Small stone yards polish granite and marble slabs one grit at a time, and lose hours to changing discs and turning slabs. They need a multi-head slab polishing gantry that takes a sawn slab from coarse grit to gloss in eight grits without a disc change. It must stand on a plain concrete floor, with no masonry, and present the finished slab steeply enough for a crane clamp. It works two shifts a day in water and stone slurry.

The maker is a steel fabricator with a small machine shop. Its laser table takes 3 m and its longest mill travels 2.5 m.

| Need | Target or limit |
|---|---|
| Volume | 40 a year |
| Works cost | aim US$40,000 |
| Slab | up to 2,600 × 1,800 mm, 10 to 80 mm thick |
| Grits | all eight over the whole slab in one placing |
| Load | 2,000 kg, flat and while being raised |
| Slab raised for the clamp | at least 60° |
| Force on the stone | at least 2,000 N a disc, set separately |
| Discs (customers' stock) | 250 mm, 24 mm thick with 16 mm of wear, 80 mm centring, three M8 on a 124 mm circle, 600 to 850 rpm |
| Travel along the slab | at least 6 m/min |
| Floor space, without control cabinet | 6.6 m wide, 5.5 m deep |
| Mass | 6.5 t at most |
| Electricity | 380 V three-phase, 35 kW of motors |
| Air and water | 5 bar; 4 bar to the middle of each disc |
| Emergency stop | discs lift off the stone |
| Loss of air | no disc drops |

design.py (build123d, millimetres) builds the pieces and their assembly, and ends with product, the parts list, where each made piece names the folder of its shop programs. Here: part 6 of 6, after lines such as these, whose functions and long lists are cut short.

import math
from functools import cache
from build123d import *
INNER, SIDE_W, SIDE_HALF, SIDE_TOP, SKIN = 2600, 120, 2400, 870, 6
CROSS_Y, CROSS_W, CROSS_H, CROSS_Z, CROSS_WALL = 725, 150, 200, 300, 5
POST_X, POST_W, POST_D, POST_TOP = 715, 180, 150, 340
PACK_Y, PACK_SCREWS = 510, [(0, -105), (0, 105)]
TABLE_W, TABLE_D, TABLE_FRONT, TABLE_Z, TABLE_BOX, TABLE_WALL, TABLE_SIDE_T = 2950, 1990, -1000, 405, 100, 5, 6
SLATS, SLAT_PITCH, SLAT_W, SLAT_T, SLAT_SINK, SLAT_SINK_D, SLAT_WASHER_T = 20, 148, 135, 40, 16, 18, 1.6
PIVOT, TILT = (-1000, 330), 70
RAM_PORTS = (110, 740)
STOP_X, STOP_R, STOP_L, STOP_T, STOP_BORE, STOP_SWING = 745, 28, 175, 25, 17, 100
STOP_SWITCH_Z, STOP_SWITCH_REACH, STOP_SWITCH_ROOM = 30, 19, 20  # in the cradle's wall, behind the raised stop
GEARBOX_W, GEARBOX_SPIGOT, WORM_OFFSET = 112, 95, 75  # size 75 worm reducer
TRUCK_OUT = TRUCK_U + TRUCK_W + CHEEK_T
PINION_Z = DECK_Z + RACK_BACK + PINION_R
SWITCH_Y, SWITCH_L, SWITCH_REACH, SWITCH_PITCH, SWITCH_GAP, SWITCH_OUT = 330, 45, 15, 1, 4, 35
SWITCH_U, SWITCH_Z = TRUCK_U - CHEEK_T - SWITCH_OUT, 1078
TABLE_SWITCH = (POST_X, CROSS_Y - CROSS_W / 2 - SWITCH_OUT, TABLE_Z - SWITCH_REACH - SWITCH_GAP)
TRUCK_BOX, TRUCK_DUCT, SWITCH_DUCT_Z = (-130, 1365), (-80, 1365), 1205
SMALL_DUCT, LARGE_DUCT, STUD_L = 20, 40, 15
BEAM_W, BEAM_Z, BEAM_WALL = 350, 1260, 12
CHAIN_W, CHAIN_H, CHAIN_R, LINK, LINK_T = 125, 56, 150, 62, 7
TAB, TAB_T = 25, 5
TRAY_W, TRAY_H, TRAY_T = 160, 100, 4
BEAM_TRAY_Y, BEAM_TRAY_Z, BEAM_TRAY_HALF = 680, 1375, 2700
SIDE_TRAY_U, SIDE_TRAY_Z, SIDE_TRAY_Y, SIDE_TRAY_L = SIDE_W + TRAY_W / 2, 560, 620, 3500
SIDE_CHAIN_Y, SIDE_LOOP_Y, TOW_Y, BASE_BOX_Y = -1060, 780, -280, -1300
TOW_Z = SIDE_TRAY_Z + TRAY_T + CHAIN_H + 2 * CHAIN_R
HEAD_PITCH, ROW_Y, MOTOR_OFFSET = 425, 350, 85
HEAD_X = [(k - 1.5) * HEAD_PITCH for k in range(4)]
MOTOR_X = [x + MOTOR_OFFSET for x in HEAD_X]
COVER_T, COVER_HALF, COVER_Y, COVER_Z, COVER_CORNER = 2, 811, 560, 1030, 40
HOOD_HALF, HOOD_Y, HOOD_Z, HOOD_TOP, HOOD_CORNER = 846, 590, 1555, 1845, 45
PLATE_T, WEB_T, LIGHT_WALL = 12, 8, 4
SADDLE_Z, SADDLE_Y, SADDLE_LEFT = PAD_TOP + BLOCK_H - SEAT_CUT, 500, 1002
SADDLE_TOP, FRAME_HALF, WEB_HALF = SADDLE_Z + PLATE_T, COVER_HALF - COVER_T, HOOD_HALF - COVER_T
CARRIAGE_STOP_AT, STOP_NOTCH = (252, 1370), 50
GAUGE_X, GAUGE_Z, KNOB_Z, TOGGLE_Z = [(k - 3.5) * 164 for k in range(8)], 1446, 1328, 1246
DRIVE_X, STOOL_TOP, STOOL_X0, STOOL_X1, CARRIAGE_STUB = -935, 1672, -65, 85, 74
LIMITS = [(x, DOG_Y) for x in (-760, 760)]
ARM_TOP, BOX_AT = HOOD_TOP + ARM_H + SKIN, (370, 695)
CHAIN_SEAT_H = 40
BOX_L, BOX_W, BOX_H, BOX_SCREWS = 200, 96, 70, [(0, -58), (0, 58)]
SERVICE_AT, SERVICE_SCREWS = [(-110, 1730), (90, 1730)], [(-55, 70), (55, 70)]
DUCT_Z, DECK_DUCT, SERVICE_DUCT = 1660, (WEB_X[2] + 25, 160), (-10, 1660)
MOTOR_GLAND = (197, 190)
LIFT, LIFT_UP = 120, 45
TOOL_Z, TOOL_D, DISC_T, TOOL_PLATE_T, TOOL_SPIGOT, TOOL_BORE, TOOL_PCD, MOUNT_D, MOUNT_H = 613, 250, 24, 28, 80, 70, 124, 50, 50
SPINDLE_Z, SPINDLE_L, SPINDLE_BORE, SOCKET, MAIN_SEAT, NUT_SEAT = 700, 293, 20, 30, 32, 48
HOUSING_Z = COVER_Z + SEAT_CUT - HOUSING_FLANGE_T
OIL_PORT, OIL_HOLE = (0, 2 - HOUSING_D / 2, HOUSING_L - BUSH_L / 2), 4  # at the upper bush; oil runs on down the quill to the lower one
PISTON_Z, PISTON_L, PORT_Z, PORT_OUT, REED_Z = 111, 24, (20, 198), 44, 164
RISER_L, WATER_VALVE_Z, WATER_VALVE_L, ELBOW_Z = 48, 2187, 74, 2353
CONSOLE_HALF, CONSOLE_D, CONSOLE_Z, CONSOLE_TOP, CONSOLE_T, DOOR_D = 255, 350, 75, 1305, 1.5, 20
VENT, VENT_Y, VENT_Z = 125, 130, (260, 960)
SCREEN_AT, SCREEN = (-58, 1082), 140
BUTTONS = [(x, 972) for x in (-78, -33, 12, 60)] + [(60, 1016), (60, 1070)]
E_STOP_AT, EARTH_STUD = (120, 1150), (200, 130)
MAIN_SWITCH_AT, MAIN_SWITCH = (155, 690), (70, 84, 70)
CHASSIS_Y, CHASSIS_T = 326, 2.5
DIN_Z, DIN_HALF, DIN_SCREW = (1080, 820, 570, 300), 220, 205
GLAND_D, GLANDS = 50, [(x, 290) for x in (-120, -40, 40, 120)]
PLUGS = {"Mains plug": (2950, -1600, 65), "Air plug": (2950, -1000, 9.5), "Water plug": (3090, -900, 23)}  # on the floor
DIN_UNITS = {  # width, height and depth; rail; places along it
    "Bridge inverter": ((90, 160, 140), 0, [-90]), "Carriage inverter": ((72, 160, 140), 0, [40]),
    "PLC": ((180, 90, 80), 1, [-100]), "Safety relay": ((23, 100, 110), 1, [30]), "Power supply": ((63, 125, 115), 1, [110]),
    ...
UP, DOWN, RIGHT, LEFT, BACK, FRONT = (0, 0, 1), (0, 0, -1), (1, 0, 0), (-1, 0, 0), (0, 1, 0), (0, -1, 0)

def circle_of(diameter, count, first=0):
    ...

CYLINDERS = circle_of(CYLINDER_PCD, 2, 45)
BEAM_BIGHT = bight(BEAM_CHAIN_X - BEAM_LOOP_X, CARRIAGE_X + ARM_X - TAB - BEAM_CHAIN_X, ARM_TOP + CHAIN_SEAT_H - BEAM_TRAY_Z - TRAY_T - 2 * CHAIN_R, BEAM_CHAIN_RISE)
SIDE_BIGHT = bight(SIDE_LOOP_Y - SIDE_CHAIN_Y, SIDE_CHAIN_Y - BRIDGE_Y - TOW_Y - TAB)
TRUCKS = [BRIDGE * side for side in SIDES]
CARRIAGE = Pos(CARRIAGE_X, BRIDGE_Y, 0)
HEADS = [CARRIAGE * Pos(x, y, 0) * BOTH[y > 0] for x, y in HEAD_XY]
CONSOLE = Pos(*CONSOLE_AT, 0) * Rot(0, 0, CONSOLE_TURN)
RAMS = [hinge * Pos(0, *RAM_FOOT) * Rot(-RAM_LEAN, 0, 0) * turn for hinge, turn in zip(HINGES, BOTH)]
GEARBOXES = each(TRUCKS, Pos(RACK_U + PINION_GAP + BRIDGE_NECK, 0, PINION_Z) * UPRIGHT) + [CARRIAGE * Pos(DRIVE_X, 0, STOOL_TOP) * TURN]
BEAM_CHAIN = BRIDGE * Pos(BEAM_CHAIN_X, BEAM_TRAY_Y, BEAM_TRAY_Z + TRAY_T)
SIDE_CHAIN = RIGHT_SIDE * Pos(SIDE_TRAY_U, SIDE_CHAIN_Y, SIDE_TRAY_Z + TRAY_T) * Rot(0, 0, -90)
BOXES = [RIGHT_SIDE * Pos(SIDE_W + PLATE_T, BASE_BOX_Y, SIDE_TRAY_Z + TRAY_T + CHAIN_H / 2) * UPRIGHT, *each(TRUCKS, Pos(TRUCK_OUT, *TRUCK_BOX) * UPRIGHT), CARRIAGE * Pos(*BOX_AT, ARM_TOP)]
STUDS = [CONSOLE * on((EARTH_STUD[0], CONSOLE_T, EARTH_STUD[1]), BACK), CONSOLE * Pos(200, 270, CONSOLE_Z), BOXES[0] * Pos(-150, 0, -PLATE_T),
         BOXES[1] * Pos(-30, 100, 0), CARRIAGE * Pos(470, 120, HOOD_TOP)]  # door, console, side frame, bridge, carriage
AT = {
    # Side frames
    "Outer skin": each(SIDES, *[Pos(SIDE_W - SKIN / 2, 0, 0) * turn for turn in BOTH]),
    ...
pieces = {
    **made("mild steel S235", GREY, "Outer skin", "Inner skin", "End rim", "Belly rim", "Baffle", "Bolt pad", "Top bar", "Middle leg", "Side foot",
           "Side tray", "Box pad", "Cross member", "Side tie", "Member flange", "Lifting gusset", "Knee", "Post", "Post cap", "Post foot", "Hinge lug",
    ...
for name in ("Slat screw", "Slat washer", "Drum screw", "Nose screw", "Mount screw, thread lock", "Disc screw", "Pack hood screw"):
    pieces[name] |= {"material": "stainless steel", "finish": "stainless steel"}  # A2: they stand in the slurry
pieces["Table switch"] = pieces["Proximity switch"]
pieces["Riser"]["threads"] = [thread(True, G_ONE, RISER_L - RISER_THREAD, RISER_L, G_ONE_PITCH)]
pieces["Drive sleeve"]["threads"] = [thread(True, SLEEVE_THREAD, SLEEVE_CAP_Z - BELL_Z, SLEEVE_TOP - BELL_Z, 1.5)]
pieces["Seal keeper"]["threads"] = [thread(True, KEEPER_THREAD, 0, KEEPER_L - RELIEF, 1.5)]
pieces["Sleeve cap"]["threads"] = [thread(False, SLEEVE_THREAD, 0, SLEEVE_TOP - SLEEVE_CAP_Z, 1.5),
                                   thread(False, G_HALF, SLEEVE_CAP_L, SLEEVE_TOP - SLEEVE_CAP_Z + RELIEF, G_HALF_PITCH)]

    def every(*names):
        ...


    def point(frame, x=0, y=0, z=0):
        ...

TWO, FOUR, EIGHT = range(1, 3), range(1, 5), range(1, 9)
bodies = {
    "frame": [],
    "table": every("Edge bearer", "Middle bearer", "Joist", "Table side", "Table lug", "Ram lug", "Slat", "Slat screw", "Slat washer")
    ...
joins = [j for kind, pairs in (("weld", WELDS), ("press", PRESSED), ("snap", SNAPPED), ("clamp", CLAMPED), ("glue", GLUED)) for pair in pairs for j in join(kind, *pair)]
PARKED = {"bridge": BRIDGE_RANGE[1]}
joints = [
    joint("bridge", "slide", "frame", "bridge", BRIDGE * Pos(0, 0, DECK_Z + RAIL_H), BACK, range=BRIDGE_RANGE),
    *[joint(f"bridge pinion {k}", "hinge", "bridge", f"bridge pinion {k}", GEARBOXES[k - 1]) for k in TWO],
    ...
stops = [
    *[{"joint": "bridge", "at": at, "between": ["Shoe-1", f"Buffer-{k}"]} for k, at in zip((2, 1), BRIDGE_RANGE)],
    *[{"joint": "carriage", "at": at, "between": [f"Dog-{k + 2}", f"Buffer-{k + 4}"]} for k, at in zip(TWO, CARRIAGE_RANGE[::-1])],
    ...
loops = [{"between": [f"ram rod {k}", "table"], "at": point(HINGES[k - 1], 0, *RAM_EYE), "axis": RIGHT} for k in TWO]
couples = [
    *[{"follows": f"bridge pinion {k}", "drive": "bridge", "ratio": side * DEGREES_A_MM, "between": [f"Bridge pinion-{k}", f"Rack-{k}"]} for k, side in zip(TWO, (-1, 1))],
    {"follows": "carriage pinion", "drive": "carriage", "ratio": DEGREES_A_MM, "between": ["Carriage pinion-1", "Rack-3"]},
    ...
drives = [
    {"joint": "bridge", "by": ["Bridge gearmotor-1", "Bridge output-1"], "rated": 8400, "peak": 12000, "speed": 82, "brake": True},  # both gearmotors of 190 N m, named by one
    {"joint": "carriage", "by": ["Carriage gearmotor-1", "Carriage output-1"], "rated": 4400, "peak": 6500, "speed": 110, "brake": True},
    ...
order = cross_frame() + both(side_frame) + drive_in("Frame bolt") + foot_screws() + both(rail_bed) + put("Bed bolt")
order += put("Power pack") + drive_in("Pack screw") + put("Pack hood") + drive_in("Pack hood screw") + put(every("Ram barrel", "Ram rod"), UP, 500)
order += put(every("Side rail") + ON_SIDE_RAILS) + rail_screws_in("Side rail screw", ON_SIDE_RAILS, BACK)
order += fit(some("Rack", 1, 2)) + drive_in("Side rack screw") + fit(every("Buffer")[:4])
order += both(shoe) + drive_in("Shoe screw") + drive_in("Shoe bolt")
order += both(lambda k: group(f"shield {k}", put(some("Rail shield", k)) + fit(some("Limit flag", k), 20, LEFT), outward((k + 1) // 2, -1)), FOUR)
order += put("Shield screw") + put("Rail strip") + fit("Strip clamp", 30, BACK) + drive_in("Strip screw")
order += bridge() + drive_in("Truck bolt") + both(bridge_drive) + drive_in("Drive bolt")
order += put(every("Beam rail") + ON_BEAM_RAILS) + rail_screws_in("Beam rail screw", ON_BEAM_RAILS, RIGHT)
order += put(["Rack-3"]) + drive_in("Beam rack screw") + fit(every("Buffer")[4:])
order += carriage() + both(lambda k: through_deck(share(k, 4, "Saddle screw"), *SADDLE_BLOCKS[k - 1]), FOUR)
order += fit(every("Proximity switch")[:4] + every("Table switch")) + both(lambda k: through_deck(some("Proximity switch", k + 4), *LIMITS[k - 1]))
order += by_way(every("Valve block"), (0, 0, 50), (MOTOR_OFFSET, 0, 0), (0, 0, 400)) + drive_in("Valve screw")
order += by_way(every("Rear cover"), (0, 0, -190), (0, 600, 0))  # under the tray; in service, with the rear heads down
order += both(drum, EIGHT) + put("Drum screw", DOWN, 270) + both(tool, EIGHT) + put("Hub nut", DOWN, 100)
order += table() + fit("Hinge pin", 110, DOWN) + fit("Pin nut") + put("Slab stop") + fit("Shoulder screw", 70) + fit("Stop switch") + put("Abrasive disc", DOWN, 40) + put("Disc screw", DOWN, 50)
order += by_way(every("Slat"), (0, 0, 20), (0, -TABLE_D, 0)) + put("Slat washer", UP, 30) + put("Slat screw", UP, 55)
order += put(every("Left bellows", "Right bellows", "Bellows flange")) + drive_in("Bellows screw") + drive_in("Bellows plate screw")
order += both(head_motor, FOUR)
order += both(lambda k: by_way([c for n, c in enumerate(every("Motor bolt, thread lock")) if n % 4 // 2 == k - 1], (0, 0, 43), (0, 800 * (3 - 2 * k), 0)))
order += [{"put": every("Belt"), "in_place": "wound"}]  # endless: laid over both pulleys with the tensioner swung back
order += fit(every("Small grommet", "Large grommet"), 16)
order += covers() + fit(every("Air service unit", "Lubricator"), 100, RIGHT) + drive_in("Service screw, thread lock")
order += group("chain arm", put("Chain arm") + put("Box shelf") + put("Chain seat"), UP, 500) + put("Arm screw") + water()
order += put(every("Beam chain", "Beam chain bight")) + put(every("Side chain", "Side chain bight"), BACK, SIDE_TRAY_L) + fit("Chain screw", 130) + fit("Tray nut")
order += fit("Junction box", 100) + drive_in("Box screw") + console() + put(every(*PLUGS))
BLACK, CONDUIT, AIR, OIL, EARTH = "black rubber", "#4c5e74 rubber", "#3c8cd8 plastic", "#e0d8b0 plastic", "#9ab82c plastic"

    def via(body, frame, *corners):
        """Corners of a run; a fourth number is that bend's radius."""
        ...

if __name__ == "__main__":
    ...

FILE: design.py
    def cable(d, corners, finish=BLACK):
        """Straight from corner to corner, with bends of three and a half diameters."""
        ways = [(b[1] - a[1]).normalized() for a, b in zip(corners, corners[1:])]
        through = [(*corners[0][:2], ways[0])]
        for (body, corner, radius), a, b in zip(corners[1:], ways, ways[1:]):
            setback = max([3.5 * d, *radius]) * math.tan(math.radians(a.get_angle(b)) / 2)
            crown = [(body, corner + (b - a).normalized() * (math.hypot(r, setback) - r), (a + b).normalized()) for r in radius]
            through += [(body, corner - a * setback, a), *crown, (body, corner + b * setback, b)]
        through.append((*corners[-1][:2], ways[-1]))
        spaced = [p for p, q in zip(through, through[1:]) if (q[1] - p[1]).length > 1] + through[-1:]
        return {"d": d, "finish": finish, "through": [[body, [round(v, 1) for v in at], [round(v, 4) for v in way]] for body, at, way in spaced]}

    def four_abreast(d, corners):
        """Four cables in a square about one run."""
        ways = [(b[1] - a[1]).normalized() for a, b in zip(corners, corners[1:])]
        start, runs = Plane((0, 0, 0), z_dir=ways[0]), []
        for u, v in circle_of(d * math.sqrt(2), 4, 45):
            off, run = start.x_dir * u + start.y_dir * v, []
            for (body, corner, radius), a, b in zip(corners, ways[:1] + ways, ways + ways[-1:]):
                mitre = (a + b).normalized()
                run.append((body, corner + off - a * (off.dot(mitre) / a.dot(mitre)), radius))
                off -= mitre * (2 * off.dot(mitre))
            runs.append(cable(d, run))
        return runs

    def terminal(name, side, along=0, copy=0):
        """A terminal on top of (1) or under (-1) a unit on the rails."""
        (_, height, _), rail, places = DIN_UNITS[name]
        return places[copy] + along, CHASSIS_Y - 22, DIN_Z[rail] + side * height / 2

    def jumper(d, start, end, y=None):
        """Between two terminals, as (name, side, along, copy); y: it passes in front of the units."""
        a, b = terminal(*start), terminal(*end)
        out_a, out_b = a[2] + start[1] * 4 * d, b[2] + end[1] * 4 * d
        if y:
            corners = [(a[0], a[1], out_a), (a[0], y, out_a), (b[0], y, out_b), (b[0], b[1], out_b)]
        elif start[1] == end[1]:
            corners = [(p[0], p[1], start[1] * max(start[1] * out_a, start[1] * out_b)) for p in (a, b)]
        else:
            corners = [(a[0], a[1], out_a), (b[0], b[1], out_b)]
        return cable(d, via("frame", CONSOLE, a, *corners, b))

    def console_wiring():
        strip, starters = "Terminal strip", DIN_UNITS["Motor starter"][2]
        wires = [jumper(10, ("Main breaker", 1), ("Main contactor", 1)), jumper(10, ("Main contactor", -1, -15), ("Main contactor", -1, 15, 1))]
        x, y, z = CONSOLE_HALF - CONSOLE_T - MAIN_SWITCH[2] / 2, *MAIN_SWITCH_AT
        a, b, half = terminal(strip, 1, -150), terminal("Main breaker", -1, -20), MAIN_SWITCH[1] / 2
        wires += [cable(12, via("frame", CONSOLE, a, (a[0], a[1], 380), (a[0], 112, 380), (120, 112, 380), (x, y, 480), (x, y, z - half))),
                  cable(12, via("frame", CONSOLE, (x, y, z + half), (x, y, 790), (120, 116, 790), (b[0], 116, 560), (b[0], 116, 460), (b[0], b[1], 460), b))]
        wires += [jumper(6, ("Main contactor", 1, 8 - 8 * k, 1), ("Motor starter", 1, 0, k), 250 - 8 * k) for k in range(4)]
        wires += [jumper(8, ("Motor starter", -1, 0, k), (strip, 1, x)) for k, x in enumerate(starters)]
        wires += [jumper(3, ("PLC", -1, 60 + 6 * k), ("Motor starter", 1, -14, k), 215) for k in range(4)]
        wires += [jumper(5, ("Motor starter", 1, 8, 3), ("Pump starter", 1)), jumper(6, ("Pump starter", -1, -18), (strip, 1, 175)),
                  jumper(3, ("PLC", -1, 84), ("Pump starter", 1, 12), 205),
                  jumper(6, ("Main contactor", 1, -24, 1), ("Drive breaker", -1), 150), jumper(6, ("Drive breaker", 1), ("Carriage inverter", 1, 20)),
                  jumper(6, ("Bridge inverter", 1, 25), ("Carriage inverter", 1)), jumper(5, ("Control breaker", -1), ("Power supply", -1)),
                  jumper(8, ("Bridge inverter", -1, -25), (strip, 1, -115), 138), jumper(8, ("Carriage inverter", -1, 12), (strip, 1, 52), 138),
                  jumper(4, ("PLC", 1, 30), ("Bridge inverter", -1, 20)), jumper(4, ("PLC", 1, 70), ("Carriage inverter", -1, -20)),
                  jumper(5, ("Main breaker", 1, -25), ("Control breaker", 1), 170), jumper(4, ("Power supply", 1, -20), ("Safety relay", 1, 5)),
                  jumper(4, ("Safety relay", 1, -5), ("PLC", 1, 82)), *[jumper(4, ("Safety relay", -1, 10 * k - 5), ("Main contactor", 1, 20, k)) for k in range(2)],
                  jumper(10, ("PLC", -1, -72), (strip, 1, -172), 200)]
        x, y, z = terminal("Safety relay", 1)
        wires.append(cable(5, via("frame", CONSOLE, (x, y - 30, z), (x, y - 30, z + 40), (x, E_STOP_AT[0], z + 40), (150, E_STOP_AT[0], z + 40), (150, *E_STOP_AT),
                                  (CONSOLE_HALF - 40, *E_STOP_AT))))
        x, y, z = terminal("Power supply", 1, 20)
        wires.append(cable(4, via("frame", CONSOLE, (x, y, z), (x, y, z + 20), (225, y, z + 20), (225, y, 420), (225, VENT_Y, 420), (225, VENT_Y, VENT_Z[0] + VENT / 2))))
        for k, (d, (px, pz)) in enumerate(((6, SCREEN_AT), (5, BUTTONS[-1]))):  # in a hanging loop across the hinge
            x, y, z = terminal("PLC", 1, -40 - 20 * k)
            wires.append(cable(d, via("frame", CONSOLE, (x, y, z), (x, y, z + 60), (x, 90 + 10 * k, z + 60), (215, 90 + 10 * k, z + 60), (215, 90 + 10 * k, 800))
                               + via("door", CONSOLE, (215, 90 + 10 * k, 560), (150 - 10 * k, 70, 560), (150 - 10 * k, 70, pz), (px, 70, pz), (px, 40, pz))))
        wires += [cable(3, via("door", CONSOLE, (a + 5, 40, b + 5), (a + 5, 54, b + 5), (c - 5, 54, e - 5), (c - 5, 40, e - 5))) for (a, b), (c, e) in zip(BUTTONS, BUTTONS[1:])]
        x, y, z = terminal(strip, -1, 172)
        bond = via("frame", CONSOLE, (x, y, z), (x, y, z - 40)) + via("frame", STUDS[1], (0, 0, 60), (0, 0, STUD_L))
        strap = via("frame", CONSOLE, (x - 12, y, z), (x - 12, y, 120), (215, 140, 120)) + via("door", CONSOLE, (150, 90, 180), (EARTH_STUD[0], 50, EARTH_STUD[1]), (EARTH_STUD[0], 16, EARTH_STUD[1]))
        return wires + [cable(8, bond, EARTH), cable(4, strap, EARTH)]

    def earth_bonds():
        """From the earth terminal of a junction box to the stud beside it."""
        starts = {"frame": via("frame", BOXES[0], (-BOX_L / 2, 0, 50 - PLATE_T)), "bridge": via("bridge", BOXES[1], (-30, BOX_W / 2, 50)),
                  "carriage": via("carriage", BOXES[3], (45, -BOX_W / 2, 55), (45, -400, 55))}
        return [cable(5, start + via(body, stud, (0, 0, 50), (0, 0, STUD_L)), EARTH) for (body, start), stud in zip(starts.items(), STUDS[2:])]

    def out_of_console(k, d):
        """From the terminal strip down through the k-th gland, and back along the floor."""
        (x, y), (_, deep, z) = GLANDS[k], terminal("Terminal strip", -1)
        return via("frame", CONSOLE, (x, deep, z), (x, deep, z - 30), (x, y, 140), (x, y, d / 2), (x, CONSOLE_D + 150, d / 2))

    def in_chain(frame, path, lane, fixed, moving):
        """From the fixed end's bracket to the moving end's."""
        start, end, climb = path @ 0, path @ 1, path % 0.5
        x, slope = start.X - CHAIN_R, climb.Z / climb.X
        crest = (path @ 0.5).Z - slope * ((path @ 0.5).X - x)
        knee = [(x + (end.Z - crest) / slope, lane, end.Z, CHAIN_R)] if slope > 0.01 else []
        return via(fixed, frame, (TAB, lane, start.Z)) + via(moving, frame, (x, lane, start.Z, CHAIN_R), (x, lane, crest, CHAIN_R), *knee, (end.X + 2 * TAB, lane, end.Z))

    LANES = {"water": (34, -37), "heads": (29, -5), "control": (16, 18), "drives": (14, 34), "air": (10, 47)}  # diameter, place across a chain
    TRUCK, LANE_Z, TOW_LANE_Z = TRUCKS[0], BEAM_TRAY_Z + TRAY_T + CHAIN_H / 2, TOW_Z - CHAIN_H / 2

    def side_run(name):
        return in_chain(SIDE_CHAIN, SIDE_BIGHT, -LANES[name][1], "frame", "bridge")

    def beam_run(name):
        return in_chain(BEAM_CHAIN, BEAM_BIGHT, LANES[name][1], "bridge", "carriage")

    def trunks():
        """Console, base box, right truck's box, carriage box."""
        x, y, z = PLUGS["Mains plug"]
        runs = [cable(22, out_of_console(3, 22) + via("frame", Pos(), (2540, -1930, 11), (x - 100, y - 220, 11), (x, y - 80, z), (x, y, z)))]
        for k, name in enumerate(("heads", "control", "drives")):
            d, lane = LANES[name]
            across, low, rise = -80 + 26 * k, TRUCK_BOX[1] - 28 + 28 * k, -470 - 30 * k
            floor = via("frame", Pos(), (2500 - 40 * k, -1900 + 30 * k, d / 2), (INNER + 175, -1700 + 60 * k, d / 2), (INNER + 175, BASE_BOX_Y + across, d / 2))
            for corners in (
                out_of_console(2 - k, d) + floor + via("frame", BOXES[0], (across, -BOX_W / 2, 43)),
                via("frame", BOXES[0], *[(BOX_L / 2 + out, 0, 54 - 22 * k) for out in (0, 20)]) + side_run(name)
                + via("bridge", TRUCK, (230, rise, TOW_LANE_Z), (230, rise, 1150), (180, rise, low), (180, TRUCK_BOX[0] - BOX_L / 2, low)),
                via("bridge", TRUCK, (172, TRUCK_BOX[0] + BOX_L / 2, low), (172, 200, low), (175, 500, LANE_Z), (175, BEAM_TRAY_Y + lane, LANE_Z)) + beam_run(name)
                + via("carriage", CARRIAGE, *[(BOX_AT[0] - BOX_L / 2 - back, BEAM_TRAY_Y + lane, ARM_TOP + 45) for back in (30, 0)]),
            ):
                runs += four_abreast(12, corners) if name == "heads" else [cable(d, corners)]
        for d, across, y, end in ((10, 40, -640, (-150, PACK_Y - 84, CROSS_Z)), (7, 70, -625, (0, PACK_Y - 70, CROSS_Z + 45))):
            corners = [(INNER + 175, BASE_BOX_Y + across, 170), (INNER + 175, y + 40, 170), (INNER - 200, y + 40, 170), (INNER - 300, y, end[2]), (end[0], y, end[2]), end]
            runs.append(cable(d, via("frame", BOXES[0], (across, -BOX_W / 2, 43)) + via("frame", Pos(), *corners)))
        for seat in AT["Stop switch"]:  # they cross to the frame on the hinge's axis, where the tilt only twists them
            side = math.copysign(1, seat.position.X)
            lead = via("table", seat, (0, 0, SWITCH_L - STOP_SWITCH_REACH), (0, 0, 100)) + via("table", Pos(), (side * 900, *PIVOT))
            fixed = [(side * 830, *PIVOT), (side * 830, PIVOT[0], 185), (side * 830, -622, 185), (side * 830, -622, 322), (side * 20, -622, 322), (side * 20, PACK_Y - 70, 322)]
            runs.append(cable(4, lead + via("frame", Pos(), *fixed)))
        x, y, z = TABLE_SWITCH
        return runs + [cable(4, via("frame", Pos(), (x, y, z + SWITCH_REACH - SWITCH_L), (x, y, 335), (20, y, 335), (20, PACK_Y + 70, 335)))]

    def hoses():
        def up_to_carriage(name, high):
            (d, lane), (x, y, z), u = LANES[name], PLUGS[f"{name.title()} plug"], SIDE_TRAY_U - LANES[name][1]
            foot, top, close = SIDE_CHAIN_Y - 80 - 4 * d, SIDE_TRAY_Z + TRAY_T + CHAIN_H / 2, TRUCK_OUT + 22
            return (via("frame", Pos(), (x, y, z), (x, foot - d / 2, d / 2), (INNER + u, foot, d / 2), (INNER + u, foot, top)) + side_run(name)
                    + via("bridge", TRUCK, (u, -430, TOW_LANE_Z), *[(240, -430, 980)] * (u < 230), (max(u, 240), -430, 1130), (close, -430, high), (close, 250, high), (close, 450, LANE_Z), (close, BEAM_TRAY_Y + lane, LANE_Z))
                    + beam_run(name))

        y, z = BEAM_TRAY_Y + LANES["water"][1], ARM_TOP + CHAIN_SEAT_H + CHAIN_H / 2
        water = via("carriage", CARRIAGE, (235, y, z), (235, y, 2200), (-300, y, 2200), (-300, 330, 2200), (-160, 190, 2330), (-110, 0, ELBOW_Z), (MOTOR_OFFSET - 90, 0, ELBOW_Z))
        air = via("carriage", CARRIAGE, (230, 790, z), (904, 790, z), (904, 300, 1870), (904, -10, 1870), (904, -10, 1778), (904, SERVICE_AT[0][0] + 38, 1778))
        runs = [cable(34, up_to_carriage("water", 1272) + water, CONDUIT), cable(10, up_to_carriage("air", 1245) + air, AIR)]
        for k, side in zip(TWO, (-1, 1)):
            for n, port in enumerate(RAM_PORTS):
                out, z = 95 + 16 * n, 240 + 30 * n
                fixed = [(side * (POST_X - out), -610, 64), (side * (POST_X - out), -610, z), (side * 30, -610, z), (side * 30, PACK_Y - 70, z)]
                runs.append(cable(12, via(f"ram {k}", RAMS[k - 1], (50, 0, port), (out, 0, port), (out, 0, 60)) + via("frame", Pos(), *fixed)))
        return runs

    def truck_wiring():
        (box_y, box_z), (duct_y, duct_z), lid = TRUCK_BOX, TRUCK_DUCT, TRUCK_OUT + BOX_H
        runs, halves, tail, z = [], [], SWITCH_Z - SWITCH_REACH + SWITCH_L, SWITCH_DUCT_Z
        for truck, gearbox in zip(TRUCKS, GEARBOXES):
            runs += [
                cable(10, via("bridge", truck, (lid, box_y + 60, box_z - 25), (290, box_y + 60, box_z - 25)) + via("bridge", gearbox, (-20, 140, 155), (WORM_OFFSET, 140, 155), (WORM_OFFSET, 195, 155))),
                cable(6, via("bridge", truck, (190, box_y + 70, box_z + BOX_W / 2), (190, box_y + 70, PINION_Z + 370)) + via("bridge", gearbox, (box_y + 70, 370, 56), (-1, 370, 56))),
                cable(4, via("bridge", truck, (SWITCH_U, -SWITCH_Y, tail), (SWITCH_U, -SWITCH_Y, z), (lid - 15, -SWITCH_Y, z),
                             (lid - 15, box_y - 70, z), (lid - 15, box_y - 70, box_z - BOX_W / 2))),
                cable(4, via("bridge", truck, (SWITCH_U, SWITCH_Y, tail), (SWITCH_U, SWITCH_Y, z), (TRUCK_OUT + 22, SWITCH_Y, z), (TRUCK_OUT + 22, box_y + 10, z),
                             (lid - 15, box_y - 50, z), (lid - 15, box_y - 50, box_z - BOX_W / 2))),
            ]
            halves.append(via("bridge", truck, (TRUCK_OUT, duct_y + 4, duct_z), (105, duct_y + 4, duct_z), (0, 0, BEAM_Z)))
        return runs + [cable(14, halves[0] + halves[1][::-1])]

    def carriage_wiring():
        def run(d, *corners, finish=BLACK):
            return cable(d, via("carriage", CARRIAGE, *corners), finish)

        front, z, gland_z, block_top = BOX_AT[1] - BOX_W / 2, ARM_TOP + 25, HOOD_TOP + MOTOR_GLAND[1], SADDLE_TOP + 60
        (duct_y, duct_z), (air_y, _), (oil_y, _), last, panel_y = SERVICE_DUCT, *SERVICE_AT, HEAD_X[-1], 24 - COVER_Y
        (deck_x, deck_y), (stop_y, stop_z), stop_x = DECK_DUCT, CARRIAGE_STOP_AT, FRAME_HALF - 40
        runs = [run(14, (x, front, z), (x, y, z), (motor, y - 40, z), (motor, 290, gland_z), (motor, MOTOR_GLAND[0], gland_z))
                for motor, x, y in zip(MOTOR_X, (325, 345, 400, 460), (530, 510, 500, 580))]
        runs += [
            run(24, (295, front, z), (295, 555, z), (-420, 555, z), (-600, 470, 2085), (-960, 470, 2085, 165), (-960, 470, STOOL_TOP + 155),
                (DRIVE_X - WORM_OFFSET, 100, STOOL_TOP + 155), (DRIVE_X - WORM_OFFSET, -195, STOOL_TOP + 155), finish=CONDUIT),
            run(5, (370, front, z + 25), (370, 450, z + 25), (MOTOR_OFFSET, 450, 2224), (MOTOR_OFFSET, 85, 2224)),
            run(8, (435, front, z), (435, deck_y - 3, z), (deck_x, deck_y - 3, z), (deck_x, deck_y - 3, DUCT_Z), (last, 52, DUCT_Z), (last, 52, block_top)),
            run(10, (904, air_y - 38, 1778), (904, -200, 1778), (882, -200, duct_z), (882, duct_y, duct_z), (last + 25, duct_y, duct_z), (last + 25, duct_y, block_top), finish=AIR),
            run(8, (last + 35, -8, 1564), (776, -8, 1564), (776, -470, 1564), (790, panel_y, 1560), (700, panel_y, KNOB_Z), (GAUGE_X[-1] + 21, panel_y, KNOB_Z), finish=AIR),
            run(5, (last + 35, -52, 1562), (778, -52, 1580), (778, -515, 1580), (690, -515, TOGGLE_Z), (640, 13 - COVER_Y, TOGGLE_Z), (GAUGE_X[-1] + 9, 13 - COVER_Y, TOGGLE_Z)),
            run(5, (445, front, z), (445, deck_y + 4, z), (deck_x, deck_y + 4, z), (deck_x, deck_y + 4, 1645), (770, 100, 1645), (770, -526, 1645), (745, -526, stop_z + 5),
                (745, -stop_y, stop_z + 5), (stop_x, -stop_y, stop_z + 5)),
            run(5, *[(x, -y, stop_z - 5) for x, y in ((stop_x, stop_y), (745, stop_y), (745, 507), (-745, 507), (-745, stop_y), (-stop_x, stop_y))]),
        ]
        oil_z, tee_y = HOUSING_Z + OIL_PORT[2], ROW_Y - OIL_PORT[1] + 8
        for side in (-1, 1):
            lane, low, y, window = duct_y + 5 * side, duct_z - 10, side * tee_y, side * (ROW_Y + 50)
            runs.append(run(4, (874, oil_y - 42, 1785 - 5 * side), (874, lane, 1785 - 5 * side), (874, lane, low), (800, lane, low), (800, side * (SADDLE_Y + 12), low),
                            (800, side * (SADDLE_Y + 12), oil_z), (last + 70, y, oil_z), (last + 12, y, oil_z), finish=OIL))
            runs += [run(4, (a + 12, y, oil_z), (a + 70, y, oil_z), (a + 170, window, oil_z), (b - 170, window, oil_z), (b - 70, y, oil_z), (b - 12, y, oil_z), finish=OIL)
                     for a, b in zip(HEAD_X, HEAD_X[1:])]
        for y, side in ((air_y + 38, -1), (oil_y - 42, 1)):  # leads of the pressure switch and the lubricator's pump
            lane = duct_y + 9 * side
            runs.append(run(4, (866, y, 1768), (866, lane, 1768), (866, lane, duct_z + 6), (last + 25, lane + 10 * side, duct_z + 6), (last + 25, lane + 10 * side, block_top)))
        for (x, y), head in zip(LIMITS, (HEAD_X[0], last)):
            runs.append(run(4, (x, y, SADDLE_TOP + SWITCH_L - SWITCH_REACH), (x, y, 1620), (head, -52, 1620), (head, -52, block_top)))
        for a, b in zip(HEAD_X, HEAD_X[1:]):
            runs += [run(d, (a + 25, y, block_top), (a + 25, y, DUCT_Z - 30), (b - 25, y, DUCT_Z - 30), (b - 25, y, block_top), finish=finish) for d, y, finish in ((10, -10, AIR), (8, 25, BLACK))]
        for a, b in zip(GAUGE_X, GAUGE_X[1:]):
            runs += [run(8, (a + 21, panel_y, KNOB_Z), (b - 21, panel_y, KNOB_Z), finish=AIR), run(5, (a + 9, 13 - COVER_Y, TOGGLE_Z), (b - 9, 13 - COVER_Y, TOGGLE_Z))]
        for k, x in enumerate(GAUGE_X):
            head, side, high = HEAD_X[k // 2], k % 2 * 2 - 1, 1545 + k % 2 * 10
            runs += [run(4, (x, 11 - COVER_Y, KNOB_Z + 21), (x, 11 - COVER_Y, GAUGE_Z - 48), finish=AIR),
                     run(6, (x, -522, KNOB_Z + 21), (x, -522, high), (x, -478, high), (head + 122 * side, -470 + 30 * (abs(head + 122 * side - x) < 50), high),
                         (head + 122 * side, -230, high), (head + 100 * side, -170, high), (head + 100 * side, 8, high), (head + 35 * side, 8, high), finish=AIR)]
        for head in HEADS:
            (a, b), (low, high) = CYLINDERS[0], (SADDLE_TOP + port for port in PORT_Z)
            for side in (-1, 1):
                x, y = side * a, side * b + PORT_OUT
                runs += [cable(6, via("carriage", head, (35 * side, ROW_Y - 45, low), (x, ROW_Y - 45, low), (x, y, low)), AIR),
                         cable(6, via("carriage", head, (35 * side, ROW_Y - 30, 1555), (x, ROW_Y - 30, 1555), (x, 170, high), (x, y, high)), AIR)]
            reed = SADDLE_TOP + REED_Z - 8
            runs.append(cable(3, via("carriage", head, (a + 33, b, reed), (a + 33, b, 1615), (a + 33, b + 60, 1615), (20, ROW_Y - 53, 1615), (20, ROW_Y - 53, block_top))))
        return runs

    cables = console_wiring() + earth_bonds() + trunks() + hoses() + truck_wiring() + carriage_wiring()

    def running(turns, **moves):
        """The heads turn anticlockwise from above, so the unions' drag tightens their threads. A motor works one of its two heads at a time."""
        return {**{f"motor {k}": 360 * turns for k in FOUR}, **{name.replace("_", " "): value for name, value in moves.items()}}

    ON_SLAB = TABLE_Z + TABLE_BOX + SLAT_T + 10 - TOOL_Z  # the thinnest slab
    product = {
        "name": "Eight-head stone slab polishing gantry",
        "yearly": 40,
        "pieces": pieces,
        "bodies": bodies,
        "joins": joins,
        "joints": joints,
        "stops": stops,
        "loops": loops,
        "couples": couples,
        "drives": drives,
        "tools": [{"on": f"Abrasive disc-{k}", "at": point(HEADS[k - 1], 0, 0, TOOL_Z + DISC_T), "payload_kg": 5} for k in EIGHT],  # the heaviest tool
        "slings": [["Left bellows-1", "bridge", "carriage"], ["Right bellows-1", "bridge", "carriage"]],  # they fold, but the buffers stop the carriage first
        "cables": cables,
        "order": order,
        "show": [
            {"move": running(2, bridge=-500, carriage=-600), "seconds": 1},
            {"move": running(4, **{f"lift_{k}": ON_SLAB for k in FOUR}), "seconds": 0.5},
            {"move": running(8, carriage=500), "seconds": 1.2},
            {"move": running(10, bridge=-500 - 2 * ROW_Y, **{f"lift_{k}": ON_SLAB * (k > 4) for k in EIGHT}), "seconds": 0.7},
            {"move": running(14, carriage=-600), "seconds": 1.2},
            {"move": running(15, **{f"lift_{k}": LIFT_UP for k in EIGHT}), "seconds": 0.4},
            {"move": {**PARKED, "carriage": 0}, "seconds": 1},
            {"move": {"slab stop 1": STOP_SWING, "slab stop 2": STOP_SWING}, "seconds": 0.3},
            {"move": {"tilt": TILT}, "seconds": 1.3},
        ],
        "carries": [{"on": every("Slat"), "newtons": 20000}],
        "beside": ["Console shell-1"],  # the whole console stands apart, tied on only by its cables
        "spec": {
            "grams": 5500000,
            "volts": 380,
            "watts": 35000,
            "loads": [{"on": "Tool plate-1", "newtons": 2550, "way": UP}, {"in": "Water header-1", "bar": 6}],  # full air and the head's weight; the manifold's test pressure
            "flows": [{"of": "water", "bar": 4, "in": point(CARRIAGE, MOTOR_OFFSET - 80, 0, ELBOW_Z), "out": point(head, 0, 0, SPINDLE_Z + 5), "bore": 10}
                      for head in HEADS],
        },
    }
